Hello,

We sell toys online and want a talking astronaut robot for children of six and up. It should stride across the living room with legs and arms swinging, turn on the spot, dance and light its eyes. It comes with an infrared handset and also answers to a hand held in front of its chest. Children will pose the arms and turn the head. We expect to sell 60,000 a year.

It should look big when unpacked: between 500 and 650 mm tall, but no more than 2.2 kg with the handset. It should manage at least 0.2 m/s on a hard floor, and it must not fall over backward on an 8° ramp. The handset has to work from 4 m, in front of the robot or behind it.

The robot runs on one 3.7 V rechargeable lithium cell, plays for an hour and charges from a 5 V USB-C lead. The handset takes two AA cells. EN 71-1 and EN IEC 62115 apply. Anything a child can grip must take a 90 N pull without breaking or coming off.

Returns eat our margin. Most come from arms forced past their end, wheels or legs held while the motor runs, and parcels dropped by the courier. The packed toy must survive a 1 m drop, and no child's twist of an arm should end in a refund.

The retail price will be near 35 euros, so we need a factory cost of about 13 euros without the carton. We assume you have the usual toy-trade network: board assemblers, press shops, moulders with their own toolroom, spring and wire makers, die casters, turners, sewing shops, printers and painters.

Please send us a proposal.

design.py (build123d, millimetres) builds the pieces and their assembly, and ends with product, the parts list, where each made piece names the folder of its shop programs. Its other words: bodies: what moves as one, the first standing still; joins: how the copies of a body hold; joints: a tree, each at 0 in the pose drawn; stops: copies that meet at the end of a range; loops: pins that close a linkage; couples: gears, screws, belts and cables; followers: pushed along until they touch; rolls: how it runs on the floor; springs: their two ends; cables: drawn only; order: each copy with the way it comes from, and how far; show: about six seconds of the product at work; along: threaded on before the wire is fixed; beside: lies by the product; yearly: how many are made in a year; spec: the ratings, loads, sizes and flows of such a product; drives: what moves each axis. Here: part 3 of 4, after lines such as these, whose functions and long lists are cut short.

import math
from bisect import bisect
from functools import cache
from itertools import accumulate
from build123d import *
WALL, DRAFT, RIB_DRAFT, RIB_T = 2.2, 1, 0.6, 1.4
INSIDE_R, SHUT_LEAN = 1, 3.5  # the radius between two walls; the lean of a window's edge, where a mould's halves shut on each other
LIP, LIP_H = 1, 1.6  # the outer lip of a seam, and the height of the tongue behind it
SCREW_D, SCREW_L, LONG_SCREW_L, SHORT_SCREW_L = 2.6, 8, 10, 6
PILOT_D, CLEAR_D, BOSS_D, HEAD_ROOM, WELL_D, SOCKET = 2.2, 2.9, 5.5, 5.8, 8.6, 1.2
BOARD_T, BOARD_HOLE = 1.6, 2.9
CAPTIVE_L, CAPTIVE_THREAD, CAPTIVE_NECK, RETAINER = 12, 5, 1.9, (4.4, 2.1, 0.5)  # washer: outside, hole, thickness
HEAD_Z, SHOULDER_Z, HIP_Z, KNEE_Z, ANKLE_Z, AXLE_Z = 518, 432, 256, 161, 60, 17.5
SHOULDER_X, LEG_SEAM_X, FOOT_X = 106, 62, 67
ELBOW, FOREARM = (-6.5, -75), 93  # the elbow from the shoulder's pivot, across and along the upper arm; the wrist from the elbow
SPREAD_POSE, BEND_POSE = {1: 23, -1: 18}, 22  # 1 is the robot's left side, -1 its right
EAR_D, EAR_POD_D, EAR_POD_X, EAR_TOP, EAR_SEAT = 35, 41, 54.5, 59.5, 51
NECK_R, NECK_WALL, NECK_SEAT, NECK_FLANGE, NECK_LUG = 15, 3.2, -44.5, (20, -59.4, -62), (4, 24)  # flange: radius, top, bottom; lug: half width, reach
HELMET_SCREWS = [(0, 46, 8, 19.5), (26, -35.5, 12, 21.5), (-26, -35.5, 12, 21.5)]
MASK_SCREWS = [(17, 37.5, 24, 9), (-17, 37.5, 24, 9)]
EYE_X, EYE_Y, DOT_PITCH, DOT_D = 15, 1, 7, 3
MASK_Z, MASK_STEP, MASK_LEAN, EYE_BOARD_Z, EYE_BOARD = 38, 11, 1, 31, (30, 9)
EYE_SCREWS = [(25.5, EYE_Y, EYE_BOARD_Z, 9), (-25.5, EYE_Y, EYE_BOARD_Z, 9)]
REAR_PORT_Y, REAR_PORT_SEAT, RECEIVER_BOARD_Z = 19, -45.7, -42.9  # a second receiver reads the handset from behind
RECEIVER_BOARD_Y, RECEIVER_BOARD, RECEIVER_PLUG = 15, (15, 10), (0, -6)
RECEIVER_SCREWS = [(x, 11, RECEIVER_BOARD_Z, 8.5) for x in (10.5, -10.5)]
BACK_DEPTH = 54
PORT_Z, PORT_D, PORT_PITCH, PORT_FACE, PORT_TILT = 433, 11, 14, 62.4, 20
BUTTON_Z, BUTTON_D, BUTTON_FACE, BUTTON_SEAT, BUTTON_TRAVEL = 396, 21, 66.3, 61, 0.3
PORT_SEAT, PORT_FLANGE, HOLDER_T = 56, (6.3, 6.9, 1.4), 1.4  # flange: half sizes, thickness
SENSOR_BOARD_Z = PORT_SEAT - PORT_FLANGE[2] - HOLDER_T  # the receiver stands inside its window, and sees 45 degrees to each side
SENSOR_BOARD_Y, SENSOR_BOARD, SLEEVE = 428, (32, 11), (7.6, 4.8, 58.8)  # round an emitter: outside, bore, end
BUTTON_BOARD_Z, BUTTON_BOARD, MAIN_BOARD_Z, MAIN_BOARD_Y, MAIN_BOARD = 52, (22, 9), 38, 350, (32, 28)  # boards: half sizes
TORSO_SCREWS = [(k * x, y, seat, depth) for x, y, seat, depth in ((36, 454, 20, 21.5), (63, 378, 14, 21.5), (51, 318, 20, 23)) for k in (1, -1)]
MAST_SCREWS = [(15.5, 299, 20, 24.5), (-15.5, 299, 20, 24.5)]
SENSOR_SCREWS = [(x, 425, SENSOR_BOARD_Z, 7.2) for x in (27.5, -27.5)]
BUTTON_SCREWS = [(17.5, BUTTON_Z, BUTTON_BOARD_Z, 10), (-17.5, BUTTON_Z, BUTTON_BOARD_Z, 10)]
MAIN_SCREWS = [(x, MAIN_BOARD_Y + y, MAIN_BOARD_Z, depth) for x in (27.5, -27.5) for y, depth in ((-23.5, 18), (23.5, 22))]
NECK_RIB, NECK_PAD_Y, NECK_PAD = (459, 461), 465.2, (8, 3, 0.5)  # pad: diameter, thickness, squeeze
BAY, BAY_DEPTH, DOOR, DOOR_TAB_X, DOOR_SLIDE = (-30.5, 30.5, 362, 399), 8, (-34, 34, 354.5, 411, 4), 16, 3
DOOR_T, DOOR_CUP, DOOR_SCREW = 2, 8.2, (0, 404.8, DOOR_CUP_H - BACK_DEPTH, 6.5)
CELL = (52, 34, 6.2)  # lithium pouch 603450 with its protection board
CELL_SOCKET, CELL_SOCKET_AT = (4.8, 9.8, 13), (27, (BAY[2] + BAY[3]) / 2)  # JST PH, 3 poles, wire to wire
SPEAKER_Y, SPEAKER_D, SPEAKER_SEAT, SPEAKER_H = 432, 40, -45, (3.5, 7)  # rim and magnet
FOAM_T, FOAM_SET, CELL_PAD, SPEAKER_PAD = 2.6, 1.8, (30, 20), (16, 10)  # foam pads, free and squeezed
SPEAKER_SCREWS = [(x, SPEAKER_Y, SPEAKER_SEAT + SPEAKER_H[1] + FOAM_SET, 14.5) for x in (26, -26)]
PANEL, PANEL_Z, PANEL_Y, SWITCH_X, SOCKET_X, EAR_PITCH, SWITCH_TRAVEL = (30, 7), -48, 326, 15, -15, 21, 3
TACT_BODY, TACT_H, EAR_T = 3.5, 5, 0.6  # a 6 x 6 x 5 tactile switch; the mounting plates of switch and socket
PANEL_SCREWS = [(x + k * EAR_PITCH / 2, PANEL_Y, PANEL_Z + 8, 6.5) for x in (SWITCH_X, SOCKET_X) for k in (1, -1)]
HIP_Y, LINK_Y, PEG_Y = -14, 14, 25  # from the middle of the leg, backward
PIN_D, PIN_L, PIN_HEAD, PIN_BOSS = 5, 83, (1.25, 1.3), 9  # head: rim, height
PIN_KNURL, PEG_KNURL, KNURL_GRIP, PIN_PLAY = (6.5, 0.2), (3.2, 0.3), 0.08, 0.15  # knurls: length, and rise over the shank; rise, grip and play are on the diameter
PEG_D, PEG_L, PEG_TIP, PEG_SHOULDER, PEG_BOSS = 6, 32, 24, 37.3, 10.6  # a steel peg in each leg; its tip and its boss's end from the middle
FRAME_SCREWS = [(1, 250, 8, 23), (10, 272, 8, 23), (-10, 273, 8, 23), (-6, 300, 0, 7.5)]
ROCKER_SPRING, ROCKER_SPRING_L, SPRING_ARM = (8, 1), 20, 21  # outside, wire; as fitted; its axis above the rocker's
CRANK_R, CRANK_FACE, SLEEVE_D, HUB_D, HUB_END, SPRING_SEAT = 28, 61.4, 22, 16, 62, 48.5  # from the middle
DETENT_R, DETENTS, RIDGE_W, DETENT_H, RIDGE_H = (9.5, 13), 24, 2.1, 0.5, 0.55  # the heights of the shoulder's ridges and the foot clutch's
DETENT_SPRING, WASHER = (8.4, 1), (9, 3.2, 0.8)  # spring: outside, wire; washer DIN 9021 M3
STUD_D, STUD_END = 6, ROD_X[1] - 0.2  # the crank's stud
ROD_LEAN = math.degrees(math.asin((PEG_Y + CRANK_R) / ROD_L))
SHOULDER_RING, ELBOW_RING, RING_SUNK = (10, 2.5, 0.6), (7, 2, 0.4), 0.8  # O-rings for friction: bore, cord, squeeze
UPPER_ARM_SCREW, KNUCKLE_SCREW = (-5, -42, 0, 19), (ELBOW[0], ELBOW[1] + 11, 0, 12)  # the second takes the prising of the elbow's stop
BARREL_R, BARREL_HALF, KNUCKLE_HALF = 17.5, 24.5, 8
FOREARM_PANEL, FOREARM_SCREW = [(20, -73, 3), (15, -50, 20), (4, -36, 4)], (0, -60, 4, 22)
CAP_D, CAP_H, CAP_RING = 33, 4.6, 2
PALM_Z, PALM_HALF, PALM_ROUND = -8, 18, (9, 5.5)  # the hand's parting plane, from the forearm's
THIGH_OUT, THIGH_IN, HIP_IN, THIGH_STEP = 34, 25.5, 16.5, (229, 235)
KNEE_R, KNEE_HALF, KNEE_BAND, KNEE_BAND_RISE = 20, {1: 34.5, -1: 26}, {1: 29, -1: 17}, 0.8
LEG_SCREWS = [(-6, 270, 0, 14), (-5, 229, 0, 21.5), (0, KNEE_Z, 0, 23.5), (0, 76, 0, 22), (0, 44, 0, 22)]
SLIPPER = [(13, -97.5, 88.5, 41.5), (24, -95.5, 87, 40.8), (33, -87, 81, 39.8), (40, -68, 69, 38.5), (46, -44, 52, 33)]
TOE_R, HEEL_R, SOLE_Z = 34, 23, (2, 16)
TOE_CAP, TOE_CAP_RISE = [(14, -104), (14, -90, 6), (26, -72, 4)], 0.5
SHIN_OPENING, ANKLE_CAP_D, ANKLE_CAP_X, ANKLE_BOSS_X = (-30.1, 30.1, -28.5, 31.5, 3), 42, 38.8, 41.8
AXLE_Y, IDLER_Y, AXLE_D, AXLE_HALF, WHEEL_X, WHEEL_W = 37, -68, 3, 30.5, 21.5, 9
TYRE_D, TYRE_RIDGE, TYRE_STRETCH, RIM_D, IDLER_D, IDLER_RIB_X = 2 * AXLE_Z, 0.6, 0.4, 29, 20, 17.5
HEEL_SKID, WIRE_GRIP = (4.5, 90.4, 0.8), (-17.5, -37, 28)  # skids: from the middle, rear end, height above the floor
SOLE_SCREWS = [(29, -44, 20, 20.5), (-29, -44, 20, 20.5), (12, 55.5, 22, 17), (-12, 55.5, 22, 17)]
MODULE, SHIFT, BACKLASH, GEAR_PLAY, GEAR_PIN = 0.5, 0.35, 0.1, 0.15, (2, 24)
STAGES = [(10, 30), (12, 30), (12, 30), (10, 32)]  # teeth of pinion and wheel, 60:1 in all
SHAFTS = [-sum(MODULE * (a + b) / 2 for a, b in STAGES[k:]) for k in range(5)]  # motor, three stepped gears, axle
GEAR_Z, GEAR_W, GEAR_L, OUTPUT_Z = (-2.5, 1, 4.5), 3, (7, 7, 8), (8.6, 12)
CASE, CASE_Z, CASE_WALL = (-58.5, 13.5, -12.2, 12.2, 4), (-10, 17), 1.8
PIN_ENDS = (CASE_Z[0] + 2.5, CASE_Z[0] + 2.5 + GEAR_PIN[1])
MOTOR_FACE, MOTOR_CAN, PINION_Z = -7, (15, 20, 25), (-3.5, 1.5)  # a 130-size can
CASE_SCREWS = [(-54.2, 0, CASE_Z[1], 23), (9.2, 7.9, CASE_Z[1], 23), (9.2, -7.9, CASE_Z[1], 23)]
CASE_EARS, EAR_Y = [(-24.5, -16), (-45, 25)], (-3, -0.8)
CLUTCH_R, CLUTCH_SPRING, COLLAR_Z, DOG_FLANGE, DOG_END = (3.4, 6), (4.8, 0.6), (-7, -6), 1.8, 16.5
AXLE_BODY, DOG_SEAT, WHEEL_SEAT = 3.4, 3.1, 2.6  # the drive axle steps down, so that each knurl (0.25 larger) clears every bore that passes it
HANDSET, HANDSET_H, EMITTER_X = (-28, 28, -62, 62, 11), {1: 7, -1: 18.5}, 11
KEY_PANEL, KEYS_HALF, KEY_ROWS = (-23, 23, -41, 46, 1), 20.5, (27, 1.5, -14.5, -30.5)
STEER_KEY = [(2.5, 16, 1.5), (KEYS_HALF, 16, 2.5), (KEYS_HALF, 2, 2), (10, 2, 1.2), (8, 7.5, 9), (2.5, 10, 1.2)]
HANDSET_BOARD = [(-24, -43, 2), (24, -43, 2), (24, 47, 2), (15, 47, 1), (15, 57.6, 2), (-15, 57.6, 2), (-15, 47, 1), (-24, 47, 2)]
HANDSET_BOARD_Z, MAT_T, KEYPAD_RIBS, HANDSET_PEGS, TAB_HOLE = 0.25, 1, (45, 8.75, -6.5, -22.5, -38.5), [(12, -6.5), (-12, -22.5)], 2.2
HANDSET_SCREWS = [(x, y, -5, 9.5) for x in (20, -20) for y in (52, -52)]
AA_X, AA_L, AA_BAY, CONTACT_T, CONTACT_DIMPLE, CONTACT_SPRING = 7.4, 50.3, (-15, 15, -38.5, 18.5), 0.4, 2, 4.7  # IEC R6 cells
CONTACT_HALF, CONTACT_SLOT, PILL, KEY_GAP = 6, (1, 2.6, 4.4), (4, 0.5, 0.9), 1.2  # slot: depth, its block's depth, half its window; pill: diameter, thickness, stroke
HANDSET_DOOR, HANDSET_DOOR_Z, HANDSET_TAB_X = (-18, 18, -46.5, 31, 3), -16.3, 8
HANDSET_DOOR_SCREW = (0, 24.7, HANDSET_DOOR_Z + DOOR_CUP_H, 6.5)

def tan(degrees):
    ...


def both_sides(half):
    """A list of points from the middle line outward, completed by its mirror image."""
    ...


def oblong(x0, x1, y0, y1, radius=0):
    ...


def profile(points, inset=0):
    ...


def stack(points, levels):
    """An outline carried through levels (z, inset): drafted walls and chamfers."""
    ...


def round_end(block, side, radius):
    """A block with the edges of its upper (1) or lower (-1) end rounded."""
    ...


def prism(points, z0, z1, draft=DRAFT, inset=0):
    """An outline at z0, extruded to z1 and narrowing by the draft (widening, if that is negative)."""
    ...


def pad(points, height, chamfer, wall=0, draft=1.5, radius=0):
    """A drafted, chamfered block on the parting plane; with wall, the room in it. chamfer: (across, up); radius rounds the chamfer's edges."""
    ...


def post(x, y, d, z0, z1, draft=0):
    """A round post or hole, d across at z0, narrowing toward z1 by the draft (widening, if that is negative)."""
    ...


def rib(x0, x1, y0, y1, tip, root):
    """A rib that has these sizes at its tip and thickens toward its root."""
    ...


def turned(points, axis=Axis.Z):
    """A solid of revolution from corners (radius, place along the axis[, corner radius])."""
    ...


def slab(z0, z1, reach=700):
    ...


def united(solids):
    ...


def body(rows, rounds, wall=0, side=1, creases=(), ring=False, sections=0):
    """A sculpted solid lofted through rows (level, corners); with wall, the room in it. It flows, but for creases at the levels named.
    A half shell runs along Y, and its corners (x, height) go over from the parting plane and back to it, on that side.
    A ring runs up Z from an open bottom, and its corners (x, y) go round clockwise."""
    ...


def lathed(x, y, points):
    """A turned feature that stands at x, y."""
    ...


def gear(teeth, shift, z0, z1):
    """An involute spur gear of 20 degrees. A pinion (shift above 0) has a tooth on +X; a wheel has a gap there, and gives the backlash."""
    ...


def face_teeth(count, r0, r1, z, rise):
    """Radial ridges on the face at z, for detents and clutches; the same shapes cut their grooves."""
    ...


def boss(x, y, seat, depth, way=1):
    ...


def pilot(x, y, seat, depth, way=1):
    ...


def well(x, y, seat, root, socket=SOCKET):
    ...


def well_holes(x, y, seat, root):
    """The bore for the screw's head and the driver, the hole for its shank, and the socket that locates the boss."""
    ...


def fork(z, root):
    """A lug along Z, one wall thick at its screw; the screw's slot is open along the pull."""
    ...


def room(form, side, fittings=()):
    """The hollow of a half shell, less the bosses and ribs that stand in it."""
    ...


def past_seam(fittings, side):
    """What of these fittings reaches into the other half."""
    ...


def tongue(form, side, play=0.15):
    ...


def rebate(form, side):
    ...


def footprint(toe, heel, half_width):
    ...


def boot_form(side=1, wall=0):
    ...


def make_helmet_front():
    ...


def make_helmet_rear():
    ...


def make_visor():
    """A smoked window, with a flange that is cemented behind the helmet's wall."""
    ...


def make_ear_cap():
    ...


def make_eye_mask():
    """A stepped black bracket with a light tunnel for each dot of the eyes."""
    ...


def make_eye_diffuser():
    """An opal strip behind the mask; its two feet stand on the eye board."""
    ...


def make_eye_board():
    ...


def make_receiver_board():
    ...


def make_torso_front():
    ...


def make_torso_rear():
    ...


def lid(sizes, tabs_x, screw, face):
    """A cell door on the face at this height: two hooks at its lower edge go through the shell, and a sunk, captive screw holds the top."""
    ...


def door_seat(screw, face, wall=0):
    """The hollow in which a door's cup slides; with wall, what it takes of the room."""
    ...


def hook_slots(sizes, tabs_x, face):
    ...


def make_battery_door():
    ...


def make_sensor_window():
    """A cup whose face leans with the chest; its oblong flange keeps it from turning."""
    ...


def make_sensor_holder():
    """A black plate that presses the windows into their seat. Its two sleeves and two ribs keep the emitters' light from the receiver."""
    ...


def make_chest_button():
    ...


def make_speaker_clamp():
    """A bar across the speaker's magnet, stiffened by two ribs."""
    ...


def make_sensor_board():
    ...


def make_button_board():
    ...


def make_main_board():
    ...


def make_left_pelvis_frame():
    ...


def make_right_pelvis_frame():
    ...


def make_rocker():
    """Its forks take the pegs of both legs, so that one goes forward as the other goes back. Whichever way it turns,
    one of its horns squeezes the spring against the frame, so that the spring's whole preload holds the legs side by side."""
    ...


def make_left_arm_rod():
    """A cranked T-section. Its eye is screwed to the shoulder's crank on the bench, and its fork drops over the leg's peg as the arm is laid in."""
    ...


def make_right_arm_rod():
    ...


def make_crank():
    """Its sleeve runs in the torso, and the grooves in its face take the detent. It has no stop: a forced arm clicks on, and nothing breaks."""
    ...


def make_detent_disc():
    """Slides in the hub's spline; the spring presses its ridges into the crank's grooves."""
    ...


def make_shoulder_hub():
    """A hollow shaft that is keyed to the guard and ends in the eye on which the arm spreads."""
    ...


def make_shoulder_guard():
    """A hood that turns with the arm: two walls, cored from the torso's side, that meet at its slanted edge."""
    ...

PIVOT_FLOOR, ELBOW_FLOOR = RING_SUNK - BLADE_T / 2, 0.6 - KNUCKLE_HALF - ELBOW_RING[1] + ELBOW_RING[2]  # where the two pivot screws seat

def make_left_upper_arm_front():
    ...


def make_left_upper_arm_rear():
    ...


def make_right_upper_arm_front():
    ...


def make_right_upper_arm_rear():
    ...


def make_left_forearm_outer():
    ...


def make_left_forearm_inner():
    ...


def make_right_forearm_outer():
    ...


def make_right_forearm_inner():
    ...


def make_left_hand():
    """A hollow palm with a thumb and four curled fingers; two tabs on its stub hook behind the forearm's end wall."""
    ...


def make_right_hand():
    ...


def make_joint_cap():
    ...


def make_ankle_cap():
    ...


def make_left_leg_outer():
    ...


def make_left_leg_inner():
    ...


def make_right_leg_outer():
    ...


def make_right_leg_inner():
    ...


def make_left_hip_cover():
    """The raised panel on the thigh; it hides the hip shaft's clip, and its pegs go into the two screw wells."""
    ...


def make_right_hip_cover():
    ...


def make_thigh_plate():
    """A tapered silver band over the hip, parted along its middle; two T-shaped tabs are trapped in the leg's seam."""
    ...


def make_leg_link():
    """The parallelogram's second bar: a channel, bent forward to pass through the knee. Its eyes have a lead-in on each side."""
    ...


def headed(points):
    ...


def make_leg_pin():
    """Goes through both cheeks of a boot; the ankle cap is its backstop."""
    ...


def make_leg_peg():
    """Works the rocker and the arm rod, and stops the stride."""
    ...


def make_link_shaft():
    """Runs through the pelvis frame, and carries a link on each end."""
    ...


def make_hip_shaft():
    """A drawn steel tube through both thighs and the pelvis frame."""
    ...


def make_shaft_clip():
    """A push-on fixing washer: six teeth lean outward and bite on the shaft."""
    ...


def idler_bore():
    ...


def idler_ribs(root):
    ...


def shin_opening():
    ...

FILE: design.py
def make_boot():
    """The boot's upper, with an arch on each side that carries the ankle pin and the link's pin."""
    with BuildPart() as boot:
        add(boot_form())
        toe = [(z + TOE_CAP_RISE * k, footprint(front - 0.35, heel, half)) for k, (z, front, heel, half) in enumerate(SLIPPER)]
        add(body(toe, (TOE_R, HEEL_R, HEEL_R, TOE_R), ring=True) & prism(both_sides(TOE_CAP), SLIPPER[0][0], 50))
        props = [rib(x - RIB_T / 2, x + RIB_T / 2, AXLE_Y - 4, AXLE_Y + 8, AXLE_Z + CASE[3] + (x + 2 - CASE_Z[0]) * tan(RIB_DRAFT), 75)
                 for x in (CASE_Z[0] + 1, CASE_Z[1] + 1)]  # set the robot's weight on the gear case's walls, over the axle
        add(room(boot_form, 1, [*(boss(*s) for s in SOLE_SCREWS), *idler_ribs(45), *props]), mode=Mode.SUBTRACT)
        add([r & slab(0, SLIPPER[0][0]) for r in idler_ribs(45)])
        r = ANKLE_CAP_D / 2 - 1.55
        for k in (1, -1):
            seat = [(r - 1.4, 34.8), (r + 1.7, 34.8), (r + 1.5, ANKLE_CAP_X), (r, ANKLE_CAP_X), (r, ANKLE_CAP_X + CAP_RING - 0.4), (r - 0.3, ANKLE_CAP_X + CAP_RING), (r - 1.2, ANKLE_CAP_X + CAP_RING)]
            ring = lathed(0, ANKLE_Z, [(radius, k * x) for radius, x in seat])
            add([Plane.YZ * ring, *(Plane.YZ * post(y, ANKLE_Z, PIN_BOSS, k * 34.8, k * ANKLE_BOSS_X, DRAFT) for y in (HIP_Y, LINK_Y))])
        add([shin_opening(), idler_bore(), *ankle_holes(), *(pilot(*s) for s in SOLE_SCREWS)], mode=Mode.SUBTRACT)
    return boot.part


def ankle_holes():
    """A pin goes in from +X. Its shank is tight in the far cheek, and the knurl under its head in the near one."""
    steps = lambda r: [(0, 32.5), (r, 32.5), (r, ANKLE_BOSS_X - 0.4), (r + 0.4, ANKLE_BOSS_X), (r + 0.4, ANKLE_BOSS_X + 1), (0, ANKLE_BOSS_X + 1)]
    cheeks = {1: PIN_D + PIN_KNURL[1] - 0.06, -1: PIN_D - 0.02}
    return [Plane.YZ * lathed(y, ANKLE_Z, [(r, k * x) for r, x in steps(d / 2)]) for y in (HIP_Y, LINK_Y) for k, d in cheeks.items()]


def sole_form(side=-1, wall=0):
    """Drawn downward from its rim."""
    _, toe, heel, half = SLIPPER[0]
    shape = [(x, y, r) for (x, y), r in zip(footprint(toe, heel, half), (TOE_R, HEEL_R, HEEL_R, TOE_R))]
    low, top, rim = *SOLE_Z, -WALL - 0.5
    levels = [(top, rim + wall), (low + 3.5 + wall * 0.4, rim + 0.3 + wall), (low + wall, rim + 2.6 + wall * 0.6)]
    return [stack(shape, levels)]


def sole_wells():
    return [(x, y, seat, 0) for x, y, seat, _ in SOLE_SCREWS]


def case_screws():
    return [(z, AXLE_Y + x, AXLE_Z + EAR_Y[0], 9) for x, z in CASE_EARS]


def make_sole():
    """A tray round the boot's rim, with windows for the wheels and seats for the gearbox and the idlers."""
    low, top = SOLE_Z
    wells = [well(*w) for w in sole_wells()]
    ledges = [rib(k * 37.5, k * 44, y - RIB_T / 2, y + RIB_T / 2, SLIPPER[0][0], low) for k in (1, -1) for y in (-28, 14)]
    fittings = [*wells, *ledges, *idler_ribs(low), *(boss(*s, way=-1) for s in case_screws())]
    with BuildPart() as sole:
        add(sole_form())
        add(room(sole_form, -1, fittings), mode=Mode.SUBTRACT)
        add([w & slab(top, 30) for w in wells])
        side, end, clear = HEEL_SKID
        skid = [(end - 10, low + 1), (end - 4, clear, 3), (end, clear, 0.4), (end + 0.2, low + 4), (end - 1.4, low + 4), (end - 2.6, low + 1)]
        add([Plane.YZ * prism(skid, k * side - 1, k * side + 1, 0) for k in (1, -1)])  # catch the robot before it can tip backward
        x, y, z = WIRE_GRIP  # a forked post, in which the motor's wires are set with hot-melt
        add([rib(x - 0.8, x + 0.8, y - 4, y + 4, z + 4, low + 1).cut(rib(x - 2, x + 2, y - 0.8, y + 0.8, z - 1.5, z + 5)), rib(x - 4, x + 4, y - 0.6, y + 0.6, z - 6, low + 1)])
        windows = [prism(oblong(k * (x - 0.8), k * (x + WHEEL_W + 0.8), y - half, y + half, 1.5), 0, low + WALL, 0)
                   for k in (1, -1) for x, y, half in ((WHEEL_X, AXLE_Y, 13), (WHEEL_X, IDLER_Y, 9.5))]
        add([*windows, idler_bore(), *(h for w in sole_wells() for h in well_holes(*w)), *(pilot(*s, way=-1) for s in case_screws())], mode=Mode.SUBTRACT)
    return sole.part


def motor_cup(wall=0):
    """The cup round the motor's can; with wall, the room in it."""
    across, high, length = MOTOR_CAN
    can = oblong(SHAFTS[0] - across / 2, SHAFTS[0] + across / 2, -high / 2, high / 2, 2.8)
    return prism(can, MOTOR_FACE - length - CASE_WALL + wall, CASE_Z[0] + 3 * bool(wall), -RIB_DRAFT, wall - CASE_WALL - 0.05)


def case_form(wall=0):
    box = prism(oblong(*CASE), CASE_Z[0] + wall, CASE_Z[1], -RIB_DRAFT, wall)
    return [round_end(box, -1, INSIDE_R) if wall == CASE_WALL else box, motor_cup(wall)]


def case_ear(x, z, root):
    """An open fork that is screwed down on the sole."""
    return fork(z, root).translate((x, sum(EAR_Y) / 2, 0))


def make_gear_case():
    floor = CASE_Z[0] + 1
    fittings = [*(boss(*s, way=-1) & slab(floor, 30) for s in CASE_SCREWS), *(post(x, 0, 4.4, z - 0.2, floor, -RIB_DRAFT) for x, z in zip(SHAFTS[1:], GEAR_Z)),
                post(0, 0, 6, COLLAR_Z[0] - 0.2, floor, -DRAFT),
                *(prism(oblong(SHAFTS[0] + k * (MOTOR_CAN[0] / 2 + 0.08), SHAFTS[0] + k * 9, -1, 1), CASE_Z[0] + CASE_WALL, -40, 0) for k in (1, -1))]  # straight lands hold the pinion in mesh
    with BuildPart() as case:
        add(case_form())
        add(united(case_form(CASE_WALL)).cut(*fittings), mode=Mode.SUBTRACT)
        add([post(0, 0, 6.5, CASE_Z[0] - 4, floor, -DRAFT), case_ear(*CASE_EARS[0], floor)])
        add([post(x, 0, GEAR_PIN[0] + 0.03, PIN_ENDS[0] - 0.1, 6, -RIB_DRAFT) for x in SHAFTS[1:4]] + [post(0, 0, AXLE_BODY + GEAR_PLAY, CASE_Z[0] - 4, 0, -RIB_DRAFT)], mode=Mode.SUBTRACT)
        add([pilot(*s, way=-1) for s in CASE_SCREWS], mode=Mode.SUBTRACT)
        end = MOTOR_FACE - MOTOR_CAN[2]
        add(prism(oblong(SHAFTS[0] - 5.3, SHAFTS[0] + 5.3, -8.3, 8.3, 2), end + 0.01, end - 3, 0), mode=Mode.SUBTRACT)  # the motor's end boss and terminals
    return case.part


def make_gear_lid():
    inner, outer = CASE_Z[1], CASE_Z[1] + 2
    flare = -(CASE_Z[1] - CASE_Z[0]) * tan(RIB_DRAFT)
    with BuildPart() as cover:
        add(prism(oblong(*CASE), inner, outer, DRAFT, flare))
        add([rib(-46, -8, y - 0.6, y + 0.6, inner - 2, inner) for y in (CASE[3] - CASE_WALL - flare - 0.75, CASE[2] + CASE_WALL + flare + 0.75)])  # locating lips
        add([post(x, 0, 4.4, z + length + 0.2, inner, -RIB_DRAFT) for x, z, length in zip(SHAFTS[1:], GEAR_Z, GEAR_L)])
        add([rib(SHAFTS[0] - 4, SHAFTS[0] + 1.5, y - 0.8, y + 0.8, MOTOR_FACE + 0.05, inner) for y in (6, -6)])  # hold the motor in its cup
        add([post(0, 0, 7, WHEEL_X - 0.3, outer - 1, -DRAFT), post(0, 0, 7, DOG_END + 0.2, inner, -DRAFT), case_ear(*CASE_EARS[1], outer - 1)])
        add([post(x, 0, GEAR_PIN[0] + 0.03, PIN_ENDS[1] + 0.1, 0, -RIB_DRAFT) for x in SHAFTS[1:4]] + [post(0, 0, AXLE_D + GEAR_PLAY, WHEEL_X - 0.3, 10, -RIB_DRAFT)], mode=Mode.SUBTRACT)
        with Locations([(x, y, inner + 1) for x, y, *_ in CASE_SCREWS]):
            Cylinder(CLEAR_D / 2, 2, mode=Mode.SUBTRACT)
    return cover.part


def make_pinion():
    with BuildPart() as pinion:
        add(gear(STAGES[0][0], SHIFT, *PINION_Z))
        Cylinder(0.99, 20, mode=Mode.SUBTRACT)  # tight on the motor's knurled 2 mm shaft
    return pinion.part


def stepped_gear(stage):
    with BuildPart() as wheel:
        add([gear(STAGES[stage][1], -SHIFT, 0, GEAR_W), gear(STAGES[stage + 1][0], SHIFT, GEAR_W, GEAR_L[stage])])
        add(turned([(3.9, GEAR_W), (4, GEAR_W - 1), (5.5, GEAR_W - 1), (5.6, GEAR_W)]), mode=Mode.SUBTRACT)
        Cylinder((GEAR_PIN[0] + GEAR_PLAY) / 2, 20, mode=Mode.SUBTRACT)
    return wheel.part


def make_step_gear():
    return stepped_gear(0)


def make_last_step_gear():
    return stepped_gear(2)


def make_output_gear():
    """Free on the axle; the spring presses the grooves in its face on the clutch dog's ridges. Teeth, bore and grooves get silicone grease."""
    with BuildPart() as wheel:
        add(gear(STAGES[3][1], -SHIFT, *OUTPUT_Z))
        add(face_teeth(8, CLUTCH_R[0] - 0.2, CLUTCH_R[1] + 0.2, OUTPUT_Z[1], -RIDGE_H), mode=Mode.SUBTRACT)
        Cylinder((AXLE_BODY + GEAR_PLAY) / 2, 30, mode=Mode.SUBTRACT)
    return wheel.part

def make_clutch_dog():
    face, r = OUTPUT_Z[1], (DOG_SEAT - KNURL_GRIP) / 2
    with BuildPart() as dog:
        with BuildSketch(Plane.XZ):
            add(profile([(r, face), (CLUTCH_R[1] + 0.25, face), (CLUTCH_R[1] + 0.3, face + DOG_FLANGE), (3.4, face + DOG_FLANGE), (3.3, DOG_END), (r, DOG_END)]))
        revolve(axis=Axis.Z)
        add(face_teeth(8, *CLUTCH_R, face, -RIDGE_H))
    return dog.part


def drive_axle_profile():
    lengths = [(WHEEL_SEAT, 0.5 - AXLE_HALF, -WHEEL_X), (AXLE_BODY, -WHEEL_X, COLLAR_Z[0]), (CLUTCH_SPRING[0] + 0.2, *COLLAR_Z), (AXLE_BODY, COLLAR_Z[1], OUTPUT_Z[1]),
               (DOG_SEAT, OUTPUT_Z[1], DOG_END), (AXLE_D, DOG_END, WHEEL_X), (WHEEL_SEAT, WHEEL_X, AXLE_HALF - 0.5)]
    tip = WHEEL_SEAT / 2 - 0.3
    return [(0, -AXLE_HALF), (tip, -AXLE_HALF), *((d / 2, z) for d, *ends in lengths for z in ends), (tip, AXLE_HALF), (0, AXLE_HALF)]


def make_drive_axle():
    """The collar seats the clutch spring; the dog and the wheels are pressed up to shoulders."""
    return headed(drive_axle_profile())


def idler_axle_profile():
    r = AXLE_D / 2
    return [(0, -AXLE_HALF), (r - 0.3, -AXLE_HALF), (r, 0.5 - AXLE_HALF), (r, AXLE_HALF - 0.5), (r - 0.3, AXLE_HALF), (0, AXLE_HALF)]


def make_idler_axle():
    return headed(idler_axle_profile())


def wheel_profile(rim, hub, seat):
    """A hub, a web in the middle and a rim, which is the corners given."""
    r, outer, w = (seat - KNURL_GRIP) / 2, rim[-1][0] - 1.6, WHEEL_W
    return [(r, hub + 0.3), (r + 0.15, hub), (3.2, hub), (3.3, w / 2 - 1), (outer - 0.1, w / 2 - 1), (outer, 0), *rim, (outer, w), (outer - 0.1, w / 2 + 1), (3.3, w / 2 + 1), (3.2, w), (r, w)]


def rim_line(r):
    """The seat of a tyre, with a ridge that keeps it on when the robot turns on the spot."""
    middle = WHEEL_W / 2
    return [(r - 0.05, 0.5), (r, middle - 1.5), (r + TYRE_RIDGE, middle), (r, middle + 1.5), (r - 0.05, WHEEL_W - 0.5)]


def make_drive_wheel():
    r = RIM_D / 2
    with BuildPart() as wheel:
        with BuildSketch(Plane.XZ):
            add(profile(wheel_profile([(r - 0.5, 0), *rim_line(r), (r - 0.5, WHEEL_W)], 0, WHEEL_SEAT)))
        revolve(axis=Axis.Z)
    return wheel.part


def make_tyre():
    r = TYRE_D / 2
    with BuildPart() as tyre:
        with BuildSketch(Plane.XZ):
            first, *seat, last = rim_line(RIM_D / 2 - TYRE_STRETCH)
            add(profile([(first[0] + 0.15, first[1]), *seat, (last[0] + 0.15, last[1]), (r - 0.15, last[1], 0.8), (r, WHEEL_W / 2), (r - 0.15, first[1], 0.8)]))
        revolve(axis=Axis.Z)
    return tyre.part


def make_idler_wheel():
    r = IDLER_D / 2
    with BuildPart() as wheel:
        with BuildSketch(Plane.XZ):
            add(profile(wheel_profile([(r - 0.3, 0, 0.8), (r, WHEEL_W / 2), (r - 0.3, WHEEL_W, 0.8)], IDLER_RIB_X + 0.3 - WHEEL_X, AXLE_D)))
        revolve(axis=Axis.Z)
    return wheel.part


# ================================================================ handset
def handset_form(side, wall=0):
    return [pad(oblong(*HANDSET), HANDSET_H[side] * side, (2.5, 2.5), wall)]


def handset_keys():
    """The outlines of the keys: the steering group, two long keys and two rows of three."""
    disc = lambda y, r: oblong(-r, r, y - r, y + r, r)
    keys = [disc(KEY_ROWS[0], 6.5), *([(i * x, KEY_ROWS[0] + j * y, r) for x, y, r in STEER_KEY] for i in (1, -1) for j in (1, -1))]
    keys += [oblong(k * 2.5, k * KEYS_HALF, KEY_ROWS[1] - 5, KEY_ROWS[1] + 5, 2.5) for k in (1, -1)]
    return keys + [key for y in KEY_ROWS[2:] for key in (disc(y, 5.5), *(oblong(k * 9.5, k * KEYS_HALF, y - 5, y + 5, 2.5) for k in (1, -1)))]


def key_centres():
    return [tuple(profile(key).center())[:2] for key in handset_keys()]


def handset_openings():
    """The emitter's hole, half in each shell."""
    return [Plane.ZX * post(0, EMITTER_X, 5.2, HANDSET[3] - WALL - 0.5, HANDSET[3] + 1)]


def make_handset_top():
    top, mat = HANDSET_H[1], HANDSET_BOARD_Z + BOARD_T + MAT_T
    ribs = [rib(-KEYS_HALF, KEYS_HALF, y - 0.65, y + 0.65, mat, top) for y in KEYPAD_RIBS]  # press the keypad on the board
    bosses = [boss(*s) for s in HANDSET_SCREWS]
    with BuildPart() as shell:
        add(handset_form(1))
        add(room(handset_form, 1, bosses + ribs), mode=Mode.SUBTRACT)
        add(tongue(handset_form, 1, 0.07) + past_seam(bosses, 1))
        add([prism(oblong(*KEY_PANEL), top, top - 0.4, 20), prism(oblong(-7, 7, 50.3, 53, 1.3), top, top - 0.5, 20), post(-13, 51.7, 3.6, top, top - 0.5, 20)], mode=Mode.SUBTRACT)
        add([prism(key, top - WALL, top, 0, -0.3) for key in handset_keys()], mode=Mode.SUBTRACT)
        gap = prism(oblong(EMITTER_X - 3.2, EMITTER_X + 3.2, HANDSET[3] - WALL, HANDSET[3]), 0, -LIP_H, 0)  # in the tongue
        add([gap, *handset_openings(), *(pilot(*s) for s in HANDSET_SCREWS)], mode=Mode.SUBTRACT)
    return shell.part


def handset_wells():
    return [(x, y, seat, -HANDSET_H[-1] - 1) for x, y, seat, _ in HANDSET_SCREWS]


def handset_recesses(wall=0):
    """The bay for two AA cells, and the seat of its door; with wall, what they take of the room."""
    x0, x1, y0, y1, r = HANDSET_DOOR
    back = -HANDSET_H[-1] - 1
    return [prism(oblong(*AA_BAY), HANDSET_BOARD_Z - 1.6 + min(wall, 1.6), back, -RIB_DRAFT, -min(wall, 1.8)),
            prism(oblong(x0, x1, y0, y1 + DOOR_SLIDE, r), HANDSET_DOOR_Z + wall, back, -DRAFT, -0.2 - wall * 0.7), door_seat(HANDSET_DOOR_SCREW, HANDSET_DOOR_Z, wall)]


def contact_holder(end, plates):
    """A block across one end of the bay, with a slot for each plate (from x, to x) and a window for each pole."""
    (slot, block, window), way, roof = CONTACT_SLOT, -math.copysign(1, end), HANDSET_BOARD_Z - 1.6
    cuts = [(x0 - 0.1, x1 + 0.1, slot) for x0, x1 in plates] + [(x - window, x + window, block + 1) for x in (AA_X, -AA_X)]
    holder = rib(AA_BAY[0] - 1, AA_BAY[1] + 1, end - way, end + way * block, HANDSET_DOOR_Z + 1, roof)
    return holder.cut(*(prism(oblong(x0, x1, end, end + way * deep), roof, HANDSET_DOOR_Z, -RIB_DRAFT) for x0, x1, deep in cuts))


def make_handset_bottom():
    wells = [well(*w) for w in handset_wells()]
    x, y, seat, depth = HANDSET_DOOR_SCREW
    face, roof = HANDSET_DOOR_Z, HANDSET_BOARD_Z - 1.6
    with BuildPart() as shell:
        add(handset_form(-1))
        add(room(handset_form, -1, [*wells, *handset_recesses(WALL), post(x, y, BOSS_D, seat + depth + 1.6, face, -DRAFT)]), mode=Mode.SUBTRACT)
        add(rebate(handset_form, -1), mode=Mode.SUBTRACT)
        add(past_seam(handset_recesses(WALL)[:1], -1))
        add([post(x, y, BOARD_HOLE - 0.2, roof, HANDSET_BOARD_Z + BOARD_T + MAT_T) for x, y in HANDSET_PEGS])
        add(handset_recesses() + handset_openings() + [pilot(*HANDSET_DOOR_SCREW)] + [h for w in handset_wells() for h in well_holes(*w)], mode=Mode.SUBTRACT)
        add([contact_holder(AA_BAY[2], [(x - CONTACT_HALF, x + CONTACT_HALF) for x in (AA_X, -AA_X)]), contact_holder(AA_BAY[3], [(-AA_X - CONTACT_HALF, AA_X + CONTACT_HALF)])])
        add([prism(oblong(x - 1.5, x + 1.5, AA_BAY[2], AA_BAY[2] + 1), roof, roof + 2, 0) for x in (AA_X, -AA_X)], mode=Mode.SUBTRACT)  # the contacts' solder tabs pass here
        add(hook_slots(HANDSET_DOOR, HANDSET_TAB_X, face), mode=Mode.SUBTRACT)
    return shell.part


def make_handset_door():
    return lid(HANDSET_DOOR, HANDSET_TAB_X, HANDSET_DOOR_SCREW, HANDSET_DOOR_Z)


def make_keypad():
    """A silicone mat; each key stands on a thin skirt, and the carbon pill that is moulded into its underside closes a pair of pads on the board."""
    top = HANDSET_H[1] + 1.5 - HANDSET_BOARD_Z - BOARD_T
    with BuildPart() as keypad:
        add(prism(oblong(*KEY_PANEL), 0, MAT_T, 0, -0.5))
        add([stack(key, [(MAT_T, -1.2), (MAT_T + 0.9, 0), (top - 0.4, 0.1), (top, 0.5)]) for key in handset_keys()])
        add([stack(key, [(0, -0.8), (0.6, -0.7), (KEY_GAP, 0.2)]) for key in handset_keys()], mode=Mode.SUBTRACT)
        add([post(x, y, PILL[0], PILL[2], PILL[2] + PILL[1]) for x, y in key_centres()], mode=Mode.SUBTRACT)
        with Locations(contact_tabs()):
            Cylinder(TAB_HOLE, 4, mode=Mode.SUBTRACT)  # room for the solder joints, clear of every key
        with Locations(HANDSET_PEGS):
            Cylinder(BOARD_HOLE / 2, 4, mode=Mode.SUBTRACT)
    return keypad.part


def make_carbon_pill():
    return headed(oblong(0, PILL[0] / 2, 0, PILL[1]))


def contact_tabs():
    return [(k * AA_X, AA_BAY[2] + 0.3) for k in (1, -1)]


def make_handset_board():
    with BuildPart() as board:
        with BuildSketch():
            add(profile(HANDSET_BOARD))
            with Locations(HANDSET_PEGS):
                Circle(BOARD_HOLE / 2, mode=Mode.SUBTRACT)
            with Locations(contact_tabs()):
                Circle(TAB_HOLE / 2, mode=Mode.SUBTRACT)
        extrude(amount=BOARD_T)
    return board.part


def cell_contact(poles, tab):
    """A plate that faces +Z, with a conical spring for each minus pole and a dimple for each plus pole: {x: sign}. A barb at each edge bites in its slot."""
    left, right = min(poles) - CONTACT_HALF, max(poles) + CONTACT_HALF
    with BuildPart() as contact:
        add(prism(oblong(left, right, -7.5, 7.2, 1), 0, CONTACT_T, 0))
        add([Plane.YZ * prism([(6, CONTACT_T), (3, CONTACT_SLOT[0] + 0.08), (2, CONTACT_SLOT[0] + 0.08), (2, CONTACT_T)], x, x + 1.2, 0) for x in (left, right - 1.2)])
        for x, sign in poles.items():
            add(post(x, 0, 5, CONTACT_T, CONTACT_DIMPLE, 20) if sign > 0 else lathed(x, 0, [(3.4, CONTACT_T), (4, CONTACT_T), (2.8, CONTACT_SPRING), (2.2, CONTACT_SPRING)]))
        if tab:
            add(prism(oblong(-0.9, 0.9, 7, 11.2), 0, CONTACT_T, 0))
    return contact.part


def make_plus_contact():
    return cell_contact({0: 1}, True)


def make_minus_contact():
    return cell_contact({0: -1}, True)


def make_bridge_contact():
    return cell_contact({AA_X: 1, -AA_X: -1}, False)


def make_aa_cell():
    return headed([(0, 0), (6.75, 0), (7.15, 0.5), (7.15, 48.6), (6.75, 49.1), (2.55, 49.1), (2.55, AA_L), (0, AA_L)])


def make_emitter():
    with BuildPart() as led:
        add(turned([(0, 0), (2.9, 0), (2.9, 1), (2.5, 1), (2.5, 8.6, 2.45), (0, 8.6)]))
        Box(3, 0.5, 4, align=(Align.CENTER, Align.CENTER, Align.MAX))
    return led.part


# ================================================================ springs, and bought parts
def tube(outside, inside, length):
    with BuildPart() as part:
        with BuildSketch():
            Circle(outside / 2)
            Circle(inside / 2, mode=Mode.SUBTRACT)
        extrude(amount=length)
    return part.part


def coil(outside, wire, length):
    return tube(outside, outside - 2 * wire, length)


DETENT_SPRING_L, CLUTCH_SPRING_L = CRANK_FACE - WALL - SPRING_SEAT, OUTPUT_Z[0] - COLLAR_Z[1]


def make_detent_spring():
    return coil(*DETENT_SPRING, DETENT_SPRING_L)


def make_clutch_spring():
    return coil(*CLUTCH_SPRING, CLUTCH_SPRING_L)


def make_rocker_spring():
    return coil(*ROCKER_SPRING, ROCKER_SPRING_L)


def make_washer():
    return tube(*WASHER)


def tapping_screw(length, shank=None):
    r = SCREW_D / 2
    with BuildPart() as screw:
        add(turned([(0, -length), *(shank or [(0.25, -length), (r, 2.08 - length), (r, 0)]), (2.45, 0), (2.45, 1.25), (1.65, 2.16), (0, 2.16)]))
        with Locations((0, 0, 2.16)):
            Box(2.6, 0.6, 2, mode=Mode.SUBTRACT)
            Box(0.6, 2.6, 2, mode=Mode.SUBTRACT)
    return screw.part


def make_screw():
    return tapping_screw(SCREW_L)


def make_long_screw():
    return tapping_screw(LONG_SCREW_L)


def make_short_screw():
    return tapping_screw(SHORT_SCREW_L)


def make_door_screw():
    r, neck, start = SCREW_D / 2, CAPTIVE_NECK / 2, CAPTIVE_THREAD - CAPTIVE_L
    return tapping_screw(CAPTIVE_L, [(r - 0.4, -CAPTIVE_L), (r, 0.6 - CAPTIVE_L), (r, start), (neck, start), (neck, 0)])


def make_screw_retainer():
    return tube(*RETAINER)


def make_gear_pin():
    r, length = GEAR_PIN[0] / 2, GEAR_PIN[1]
    return headed([(0, 0), (r - 0.2, 0), (r, 0.2), (r, length - 0.2), (r - 0.2, length), (0, length)])


def o_ring(bore, cord, _):
    with BuildPart() as ring:
        Torus((bore + cord) / 2, cord / 2)
    return ring.part


def make_shoulder_ring():
    return o_ring(*SHOULDER_RING)


def make_elbow_ring():
    return o_ring(*ELBOW_RING)


def make_neck_pad():
    return headed(oblong(0, NECK_PAD[0] / 2, -NECK_PAD[1], 0))


def make_motor():
    """The can of a 130-size motor, with its end cap and terminals."""
    across, high, length = MOTOR_CAN
    with BuildPart() as can:
        with BuildSketch():
            Circle(high / 2)
            Rectangle(across, high, mode=Mode.INTERSECT)
        extrude(amount=-length)
        add([post(0, 0, 6, 0, 1.6), post(0, 0, 10, -length, -length - 2), *(prism(oblong(-1, 1, y - 0.2, y + 0.2), -length, -length - 4, 0) for y in (6.5, -6.5))])
        add([post(0, 0, 2.04, -length - 1, 2), post(0, 0, 12.6, -length + 4, -4)], mode=Mode.SUBTRACT)
    return can.part


def make_motor_rotor():
    return headed([(0, -MOTOR_CAN[2] - 0.9), (1, -MOTOR_CAN[2] - 0.9), (1, 4.1 - MOTOR_CAN[2]), (6, 4.1 - MOTOR_CAN[2]), (6, -4.1), (1, -4.1), (1, 9.5), (0, 9.5)])


def make_speaker():
    r, (rim, magnet) = SPEAKER_D / 2, SPEAKER_H
    with BuildPart() as speaker:
        add(turned([(r - 2, 0), (r, 0), (r, rim - 1), (10, rim + 1), (10, magnet), (0, magnet), (0, 1.5), (6, 2.2)]))
        add([prism(oblong(x - 1, x + 1, -15.2, -14.8), rim - 1, magnet, 0) for x in (3, -3)])  # solder tabs
    return speaker.part


def make_cell():
    with BuildPart() as cell:
        Box(*CELL, align=(Align.CENTER, Align.CENTER, Align.MAX))
        fillet(cell.edges().filter_by(Axis.X), 2)
    return cell.part


def foam_pad(sizes):
    with BuildPart() as foam:
        Box(*sizes, FOAM_T, align=(Align.CENTER, Align.CENTER, Align.MIN))
    return foam.part


def make_cell_pad():
    return foam_pad(CELL_PAD)


def make_speaker_pad():
    return foam_pad(SPEAKER_PAD)


def make_cell_socket():
    """The end of the main board's battery lead, with the cell's plug in it."""
    across, along, length = CELL_SOCKET
    with BuildPart() as socket:
        add(prism(oblong(-across / 2, across / 2, -along / 2, along / 2), 0, length, 0))
        add(prism(oblong(-across / 2, across / 2, -along / 2 - 1, along / 2 + 1), 0, -0.8, 0))  # its flange lies on the bay's floor
    return socket.part


def eared(thickness):
    """The mounting plate of a panel part, behind z = 0."""
    return prism(oblong(-EAR_PITCH / 2 - 3, EAR_PITCH / 2 + 3, -3.8, 3.8, 1.5), 0, thickness, 0).cut(*(post(k * EAR_PITCH / 2, 0, CLEAR_D, -1, 3) for k in (1, -1)))


def make_power_switch():
    with BuildPart() as switch:
        add([eared(EAR_T), prism(oblong(-7.5, 7.5, -3.8, 3.8), 0, 7, 0), *(prism(oblong(x - 0.25, x + 0.25, -1, 1), 7, 11, 0) for x in (-4.5, 0, 4.5))])
        add(prism(oblong(-2 - SWITCH_TRAVEL / 2, 2 + SWITCH_TRAVEL / 2, -2.05, 2.05), 0, 3, 0), mode=Mode.SUBTRACT)
    return switch.part


def make_power_knob():
    with BuildPart() as knob:
        add(prism(oblong(-2, 2, -2, 2), 2.95, -12, 0))
    return knob.part


def make_charge_socket():
    """A panel USB-C receptacle for power only, with its two 5.1 k resistors."""
    with BuildPart() as socket:
        add([eared(EAR_T), prism(oblong(-6, 6, -3.8, 3.8), 0, 4, 0), prism(oblong(-4.47, 4.47, -1.63, 1.63, 1.6), 0, -8, 0),
             *(prism(oblong(x - 0.25, x + 0.25, -1, 1), 4, 7, 0) for x in (2.5, -2.5))])
        add(prism(oblong(-4.17, 4.17, -1.28, 1.28, 1.25), -1.8, -8, 0).cut(prism(oblong(-3.35, 3.35, -0.35, 0.35), 0, -6.5, 0)), mode=Mode.SUBTRACT)  # USB Type-C mouth
    return socket.part


def make_button_switch():
    with BuildPart() as switch:
        Box(6, 6, TACT_BODY, align=(Align.CENTER, Align.CENTER, Align.MIN))
        add(post(0, 0, 3.56, TACT_BODY - 1 - BUTTON_TRAVEL, 4), mode=Mode.SUBTRACT)
    return switch.part


def make_button_plunger():
    return headed(oblong(0, 1.75, TACT_BODY - 1, TACT_H))


FRONT, SIDE, FLIP = Plane.XZ.location, Plane.YZ.location, Rot(0, 180, 0)
HANDS = {1: "left", -1: "right"}
HEAD = Pos(0, 0, HEAD_Z) * FRONT
ABOUT = {1: Rot(0, 0, 0), -1: Rot(0, 0, 180)}  # turns a piece that both sides share to its side
SHOULDER = {k: Pos(0, 0, SHOULDER_Z) * ABOUT[k] for k in HANDS}
ARM = {k: Pos(k * SHOULDER_X, 0, SHOULDER_Z) * Rot(0, -k * SPREAD_POSE[k], 0) for k in HANDS}
ELBOW_AT = {k: ARM[k] * Pos(k * ELBOW[0], 0, ELBOW[1]) * Rot(-BEND_POSE, 0, 0) * SIDE for k in HANDS}
LEG = {k: Pos(k * LEG_SEAM_X, 0, 0) * SIDE for k in HANDS}
FOOT = {k: Pos(k * FOOT_X, 0, 0) for k in HANDS}
GEARBOX = {k: FOOT[k] * Pos(0, AXLE_Y, AXLE_Z) * SIDE for k in HANDS}
IDLER = {k: FOOT[k] * Pos(0, IDLER_Y, IDLER_D / 2) * SIDE for k in HANDS}
ROD = Pos(0, PEG_Y, HIP_Z) * Rot(ROD_LEAN, 0, 0) * SIDE
STUD = {k: Pos(0, -CRANK_R, SHOULDER_Z) * ABOUT[k] * SIDE for k in HANDS}
SPRING_AT = Pos(0, PEG_Y, HIP_Z + SPRING_ARM) * SIDE
PANEL_AT = FRONT * Pos(0, PANEL_Y, PANEL_SCREWS[0][2])
REMOTE = Pos(-175, -90, HANDSET_H[-1]) * Rot(0, 0, -35)
AA_AT = {k: REMOTE * Pos(0, AA_BAY[3 if k > 0 else 2], HANDSET_BOARD_Z - 8.9) * ABOUT[k] * FRONT for k in HANDS}  # the bay's ends, facing in
CELL_AT = FRONT * Pos(BAY[0] + INSIDE_R + CELL[0] / 2, CELL_SOCKET_AT[1], BAY_DEPTH - BACK_DEPTH)
DOORS = [(FRONT, DOOR_SCREW), (REMOTE, HANDSET_DOOR_SCREW)]
SOCKET_AT = FRONT * Pos(*CELL_SOCKET_AT, BAY_DEPTH - BACK_DEPTH)


def facing(x, y, z, way):
    """A place whose Z points up (1) or down (-1)."""
    return Pos(x, y, z) * (FLIP if way < 0 else Rot(0, 0, 0))


def driven(frame, screws, grip, way=1):
    """The places of screws that go toward way into these bosses, through this much."""
    return [frame * facing(x, y, seat - way * grip, -way) for x, y, seat, *_ in screws]


def handed(screws, k, axis):
    """The same screws in the piece for this side, which is mirrored along x (0) or z (2)."""
    return [tuple(v * k if i == axis else v for i, v in enumerate(s)) for s in screws]


SCREWS = {"helmet": driven(HEAD, HELMET_SCREWS, WALL), "mask": driven(HEAD, MASK_SCREWS, 2), "eyes": driven(HEAD, EYE_SCREWS, BOARD_T),
          "torso": driven(FRONT, TORSO_SCREWS, WALL), "sensor": driven(FRONT, SENSOR_SCREWS, BOARD_T), "button": driven(FRONT, BUTTON_SCREWS, BOARD_T),
          "main": driven(FRONT, MAIN_SCREWS, BOARD_T), "speaker": driven(FRONT, SPEAKER_SCREWS, 2, -1), "receiver": driven(HEAD, RECEIVER_SCREWS, BOARD_T, -1),
          "frame": driven(SIDE, FRAME_SCREWS, WALL), "handset": driven(REMOTE, HANDSET_SCREWS, WALL)}
for k, hand in HANDS.items():
    SCREWS |= {f"{hand} hub": driven(SHOULDER[k] * SIDE, [(0, 0, SPRING_SEAT)], WASHER[2]), f"{hand} stud": driven(STUD[k], [(0, 0, STUD_END)], WASHER[2]),
               f"{hand} upper arm": driven(ARM[k] * FRONT, handed([(0, 0, PIVOT_FLOOR), UPPER_ARM_SCREW], k, 0), WALL),
               f"{hand} forearm": driven(ELBOW_AT[k], handed([(0, 0, ELBOW_FLOOR), FOREARM_SCREW], k, 2), WALL, k),
               f"{hand} leg": driven(LEG[k], LEG_SCREWS, WALL, -k), f"{hand} sole": driven(FOOT[k], SOLE_SCREWS, WALL),
               f"{hand} case": driven(GEARBOX[k], CASE_SCREWS, 2, -1), f"{hand} ears": driven(FOOT[k], case_screws(), EAR_Y[1] - EAR_Y[0], -1)}

if __name__ == "__main__":
    screw, long_screw, short_screw, ear_cap, window = make_screw(), make_long_screw(), make_short_screw(), make_ear_cap(), make_sensor_window()
    crank, detent, detent_spring, washer = make_crank(), make_detent_disc(), make_detent_spring(), make_washer()
    clip, door_screw, retainer, pill = make_shaft_clip(), make_door_screw(), make_screw_retainer(), make_carbon_pill()
    hub, guard, large_ring, small_ring, cap, ankle_cap = make_shoulder_hub(), make_shoulder_guard(), make_shoulder_ring(), make_elbow_ring(), make_joint_cap(), make_ankle_cap()
    plate, link, leg_pin, peg, boot, sole = make_thigh_plate(), make_leg_link(), make_leg_pin(), make_leg_peg(), make_boot(), make_sole()
    case, case_lid, motor, rotor, pinion, gear_pin = make_gear_case(), make_gear_lid(), make_motor(), make_motor_rotor(), make_pinion(), make_gear_pin()
    step_gear, last_gear, output_gear, dog, clutch_spring = make_step_gear(), make_last_step_gear(), make_output_gear(), make_clutch_dog(), make_clutch_spring()
    axle, wheel, tyre, idler_axle, idler, aa_cell = make_drive_axle(), make_drive_wheel(), make_tyre(), make_idler_axle(), make_idler_wheel(), make_aa_cell()
    assembly = Compound(children=[
        FRONT * make_torso_front(),  # Torso front-1
        FRONT * make_torso_rear(),  # Torso rear-1
        FRONT * make_battery_door(),  # Battery door-1
        *[FRONT * Pos(n * PORT_PITCH, PORT_Z, PORT_SEAT - PORT_FLANGE[2]) * window for n in (-1, 0, 1)],  # Sensor window
        HEAD * facing(0, REAR_PORT_Y, REAR_PORT_SEAT + PORT_FLANGE[2], -1) * window,  # Sensor window-4
        HEAD * facing(0, RECEIVER_BOARD_Y, RECEIVER_BOARD_Z + BOARD_T, -1) * make_receiver_board(),  # Receiver board-1
        FRONT * Pos(0, PORT_Z, 0) * make_sensor_holder(),  # Sensor holder-1
        FRONT * Pos(0, SENSOR_BOARD_Y, SENSOR_BOARD_Z - BOARD_T) * make_sensor_board(),  # Sensor board-1
        FRONT * Pos(0, BUTTON_Z, 0) * make_chest_button(),  # Chest button-1
        FRONT * Pos(0, BUTTON_Z, BUTTON_BOARD_Z - BOARD_T) * make_button_board(),  # Button board-1
        FRONT * Pos(0, BUTTON_Z, BUTTON_BOARD_Z) * make_button_switch(),  # Button switch-1
        FRONT * Pos(0, BUTTON_Z, BUTTON_BOARD_Z) * make_button_plunger(),  # Button plunger-1
        FRONT * facing(0, MAIN_BOARD_Y, MAIN_BOARD_Z, -1) * make_main_board(),  # Main board-1
        FRONT * Pos(0, SPEAKER_Y, SPEAKER_SEAT) * make_speaker(),  # Speaker-1
        FRONT * Pos(0, SPEAKER_Y, SPEAKER_SCREWS[0][2]) * make_speaker_clamp(),  # Speaker clamp-1
        FRONT * facing(0, SPEAKER_Y, SPEAKER_SCREWS[0][2], -1) * make_speaker_pad(),  # Speaker pad-1
        SOCKET_AT * make_cell_socket(),  # Cell socket-1
        CELL_AT * make_cell(),  # Cell-1
        CELL_AT * Pos(0, 0, -BAY_DEPTH) * make_cell_pad(),  # Cell pad-1
        PANEL_AT * Pos(SWITCH_X, 0, 0) * make_power_switch(),  # Power switch-1
        PANEL_AT * Pos(SWITCH_X + SWITCH_TRAVEL / 2, 0, 0) * make_power_knob(),  # Power knob-1
        PANEL_AT * Pos(SOCKET_X, 0, 0) * make_charge_socket(),  # Charge socket-1
        FRONT * Pos(0, NECK_PAD_Y, NECK_R + NECK_PAD[1] - NECK_PAD[2]) * make_neck_pad(),  # Neck pad-1
        HEAD * make_helmet_front(),  # Helmet front-1
        HEAD * make_helmet_rear(),  # Helmet rear-1
        HEAD * make_visor(),  # Visor-1
        *[Pos(0, 0, HEAD_Z) * ABOUT[k] * SIDE * Pos(0, 0, EAR_SEAT + 0.1) * ear_cap for k in HANDS],  # Ear cap
        HEAD * make_eye_mask(),  # Eye mask-1
        HEAD * make_eye_diffuser(),  # Eye diffuser-1
        HEAD * Pos(0, EYE_Y, EYE_BOARD_Z - BOARD_T) * make_eye_board(),  # Eye board-1
        SIDE * make_left_pelvis_frame(),  # Left pelvis frame-1
        SIDE * make_right_pelvis_frame(),  # Right pelvis frame-1
        Pos(0, PEG_Y, HIP_Z) * FRONT * make_rocker(),  # Rocker-1
        SPRING_AT * Pos(0, 0, -ROCKER_SPRING_L / 2) * make_rocker_spring(),  # Rocker spring-1
        SIDE * Pos(HIP_Y, HIP_Z) * make_hip_shaft(),  # Hip shaft-1
        SIDE * Pos(LINK_Y, HIP_Z) * make_link_shaft(),  # Link shaft-1
        *[LEG[k] * facing(HIP_Y, HIP_Z, k * (THIGH_OUT + 0.2), k) * clip for k in HANDS],  # Shaft clip
        ROD * make_left_arm_rod(),  # Left arm rod-1
        ROD * make_right_arm_rod(),  # Right arm rod-1
        *[SHOULDER[1] * SIDE * Rot(90 - 90 * k, 0, 0) * crank for k in HANDS],  # Crank
        *[SHOULDER[k] * SIDE * detent for k in HANDS],  # Detent disc
        *[SHOULDER[k] * SIDE * Pos(0, 0, SPRING_SEAT) * detent_spring for k in HANDS],  # Detent spring
        *[place * Pos(0, 0, seat - WASHER[2]) * washer for k in HANDS for place, seat in ((SHOULDER[k] * SIDE, SPRING_SEAT), (STUD[k], STUD_END))],  # Washer
        *[Pos(0, 0, SHOULDER_Z) * FRONT * Rot(0, 0, 90 - 90 * k) * hub for k in HANDS],  # Shoulder hub
        *[SHOULDER[k] * SIDE * guard for k in HANDS],  # Shoulder guard
        ARM[1] * FRONT * make_left_upper_arm_front(),  # Left upper arm front-1
        ARM[1] * FRONT * make_left_upper_arm_rear(),  # Left upper arm rear-1
        ARM[-1] * FRONT * make_right_upper_arm_front(),  # Right upper arm front-1
        ARM[-1] * FRONT * make_right_upper_arm_rear(),  # Right upper arm rear-1
        ELBOW_AT[1] * make_left_forearm_outer(),  # Left forearm outer-1
        ELBOW_AT[1] * make_left_forearm_inner(),  # Left forearm inner-1
        ELBOW_AT[-1] * make_right_forearm_outer(),  # Right forearm outer-1
        ELBOW_AT[-1] * make_right_forearm_inner(),  # Right forearm inner-1
        ELBOW_AT[1] * Pos(0, -FOREARM, PALM_Z) * make_left_hand(),  # Left hand-1

        ELBOW_AT[-1] * Pos(0, -FOREARM, -PALM_Z) * make_right_hand(),  # Right hand-1
        *[ARM[k] * FRONT * Pos(0, 0, PIVOT_FLOOR + (SHOULDER_RING[1] - SHOULDER_RING[2]) / 2) * large_ring for k in HANDS],  # Shoulder ring
        *[ELBOW_AT[k] * Pos(0, 0, k * (ELBOW_FLOOR + (ELBOW_RING[1] - ELBOW_RING[2]) / 2)) * small_ring for k in HANDS],  # Elbow ring
        *[ELBOW_AT[k] * facing(0, 0, k * side * BARREL_HALF, k * side) * cap for k in HANDS for side in (1, -1)],  # Joint cap
        *[LEG[k] * facing(0, KNEE_Z, k * side * KNEE_HALF[side], k * side) * cap for k in HANDS for side in (1, -1)],  # Joint cap
        LEG[1] * make_left_leg_outer(),  # Left leg outer-1
        LEG[1] * make_left_leg_inner(),  # Left leg inner-1
        LEG[-1] * make_right_leg_outer(),  # Right leg outer-1
        LEG[-1] * make_right_leg_inner(),  # Right leg inner-1
        LEG[1] * Pos(0, 0, THIGH_OUT) * make_left_hip_cover(),  # Left hip cover-1
        LEG[-1] * Pos(0, 0, -THIGH_OUT) * make_right_hip_cover(),  # Right hip cover-1
        *[LEG[k] * plate for k in HANDS],  # Thigh plate
        *[LEG[k] * link for k in HANDS],  # Leg link
        *[FOOT[k] * SIDE * Pos(y, ANKLE_Z, ANKLE_BOSS_X) * leg_pin for k in HANDS for y in (LINK_Y, HIP_Y)],  # Leg pin
        *[SIDE * facing(PEG_Y, HIP_Z, k * (PEG_TIP + PEG_L), k) * peg for k in HANDS],  # Leg peg
        *[FOOT[k] * boot for k in HANDS],  # Boot
        *[FOOT[k] * sole for k in HANDS],  # Sole
        *[FOOT[k] * SIDE * facing(0, ANKLE_Z, side * ANKLE_CAP_X, side) * ankle_cap for k in HANDS for side in (1, -1)],  # Ankle cap
        *[GEARBOX[k] * case for k in HANDS],  # Gear case
        *[GEARBOX[k] * case_lid for k in HANDS],  # Gear lid
        *[GEARBOX[k] * Pos(SHAFTS[0], 0, MOTOR_FACE) * motor for k in HANDS],  # Motor
        *[GEARBOX[k] * Pos(SHAFTS[0], 0, MOTOR_FACE) * rotor for k in HANDS],  # Motor rotor
        *[GEARBOX[k] * Pos(SHAFTS[0], 0, 0) * pinion for k in HANDS],  # Pinion
        *[GEARBOX[k] * Pos(x, 0, PIN_ENDS[0]) * gear_pin for k in HANDS for x in SHAFTS[1:4]],  # Gear pin
        *[GEARBOX[k] * Pos(SHAFTS[n + 1], 0, GEAR_Z[n]) * step_gear for k in HANDS for n in (0, 1)],  # Step gear
        *[GEARBOX[k] * Pos(SHAFTS[3], 0, GEAR_Z[2]) * last_gear for k in HANDS],  # Last step gear
        *[GEARBOX[k] * output_gear for k in HANDS],  # Output gear
        *[GEARBOX[k] * dog for k in HANDS],  # Clutch dog
        *[GEARBOX[k] * Pos(0, 0, COLLAR_Z[1]) * clutch_spring for k in HANDS],  # Clutch spring
        *[GEARBOX[k] * axle for k in HANDS],  # Drive axle
        *[GEARBOX[k] * facing(0, 0, side * WHEEL_X, side) * wheel for k in HANDS for side in (1, -1)],  # Drive wheel
        *[GEARBOX[k] * facing(0, 0, side * WHEEL_X, side) * tyre for k in HANDS for side in (1, -1)],  # Tyre
        *[IDLER[k] * idler_axle for k in HANDS],  # Idler axle
        *[IDLER[k] * facing(0, 0, side * WHEEL_X, side) * idler for k in HANDS for side in (1, -1)],  # Idler wheel
        REMOTE * make_handset_top(),  # Handset top-1
        REMOTE * make_handset_bottom(),  # Handset bottom-1
        REMOTE * make_handset_door(),  # Handset door-1
        REMOTE * Pos(0, 0, HANDSET_BOARD_Z) * make_handset_board(),  # Handset board-1
        REMOTE * Pos(0, 0, HANDSET_BOARD_Z + BOARD_T) * make_keypad(),  # Keypad-1
        *[REMOTE * Pos(x, y, HANDSET_BOARD_Z + BOARD_T + PILL[2]) * pill for x, y in key_centres()],  # Carbon pill
        REMOTE * Pos(EMITTER_X, HANDSET[3] - WALL - 1.2, 0) * Rot(-90, 0, 0) * make_emitter(),  # Emitter-1
        AA_AT[-1] * Pos(AA_X, 0, 0) * make_plus_contact(),  # Plus contact-1
        AA_AT[-1] * Pos(-AA_X, 0, 0) * make_minus_contact(),  # Minus contact-1
        AA_AT[1] * make_bridge_contact(),  # Bridge contact-1
        *[AA_AT[k] * Pos(-AA_X, 0, CONTACT_SPRING) * aa_cell for k in HANDS],  # AA cell
        *[place * screw for places in SCREWS.values() for place in places],  # Screw
        *[place * long_screw for place in driven(FRONT, MAST_SCREWS, 2 * WALL)],  # Long screw
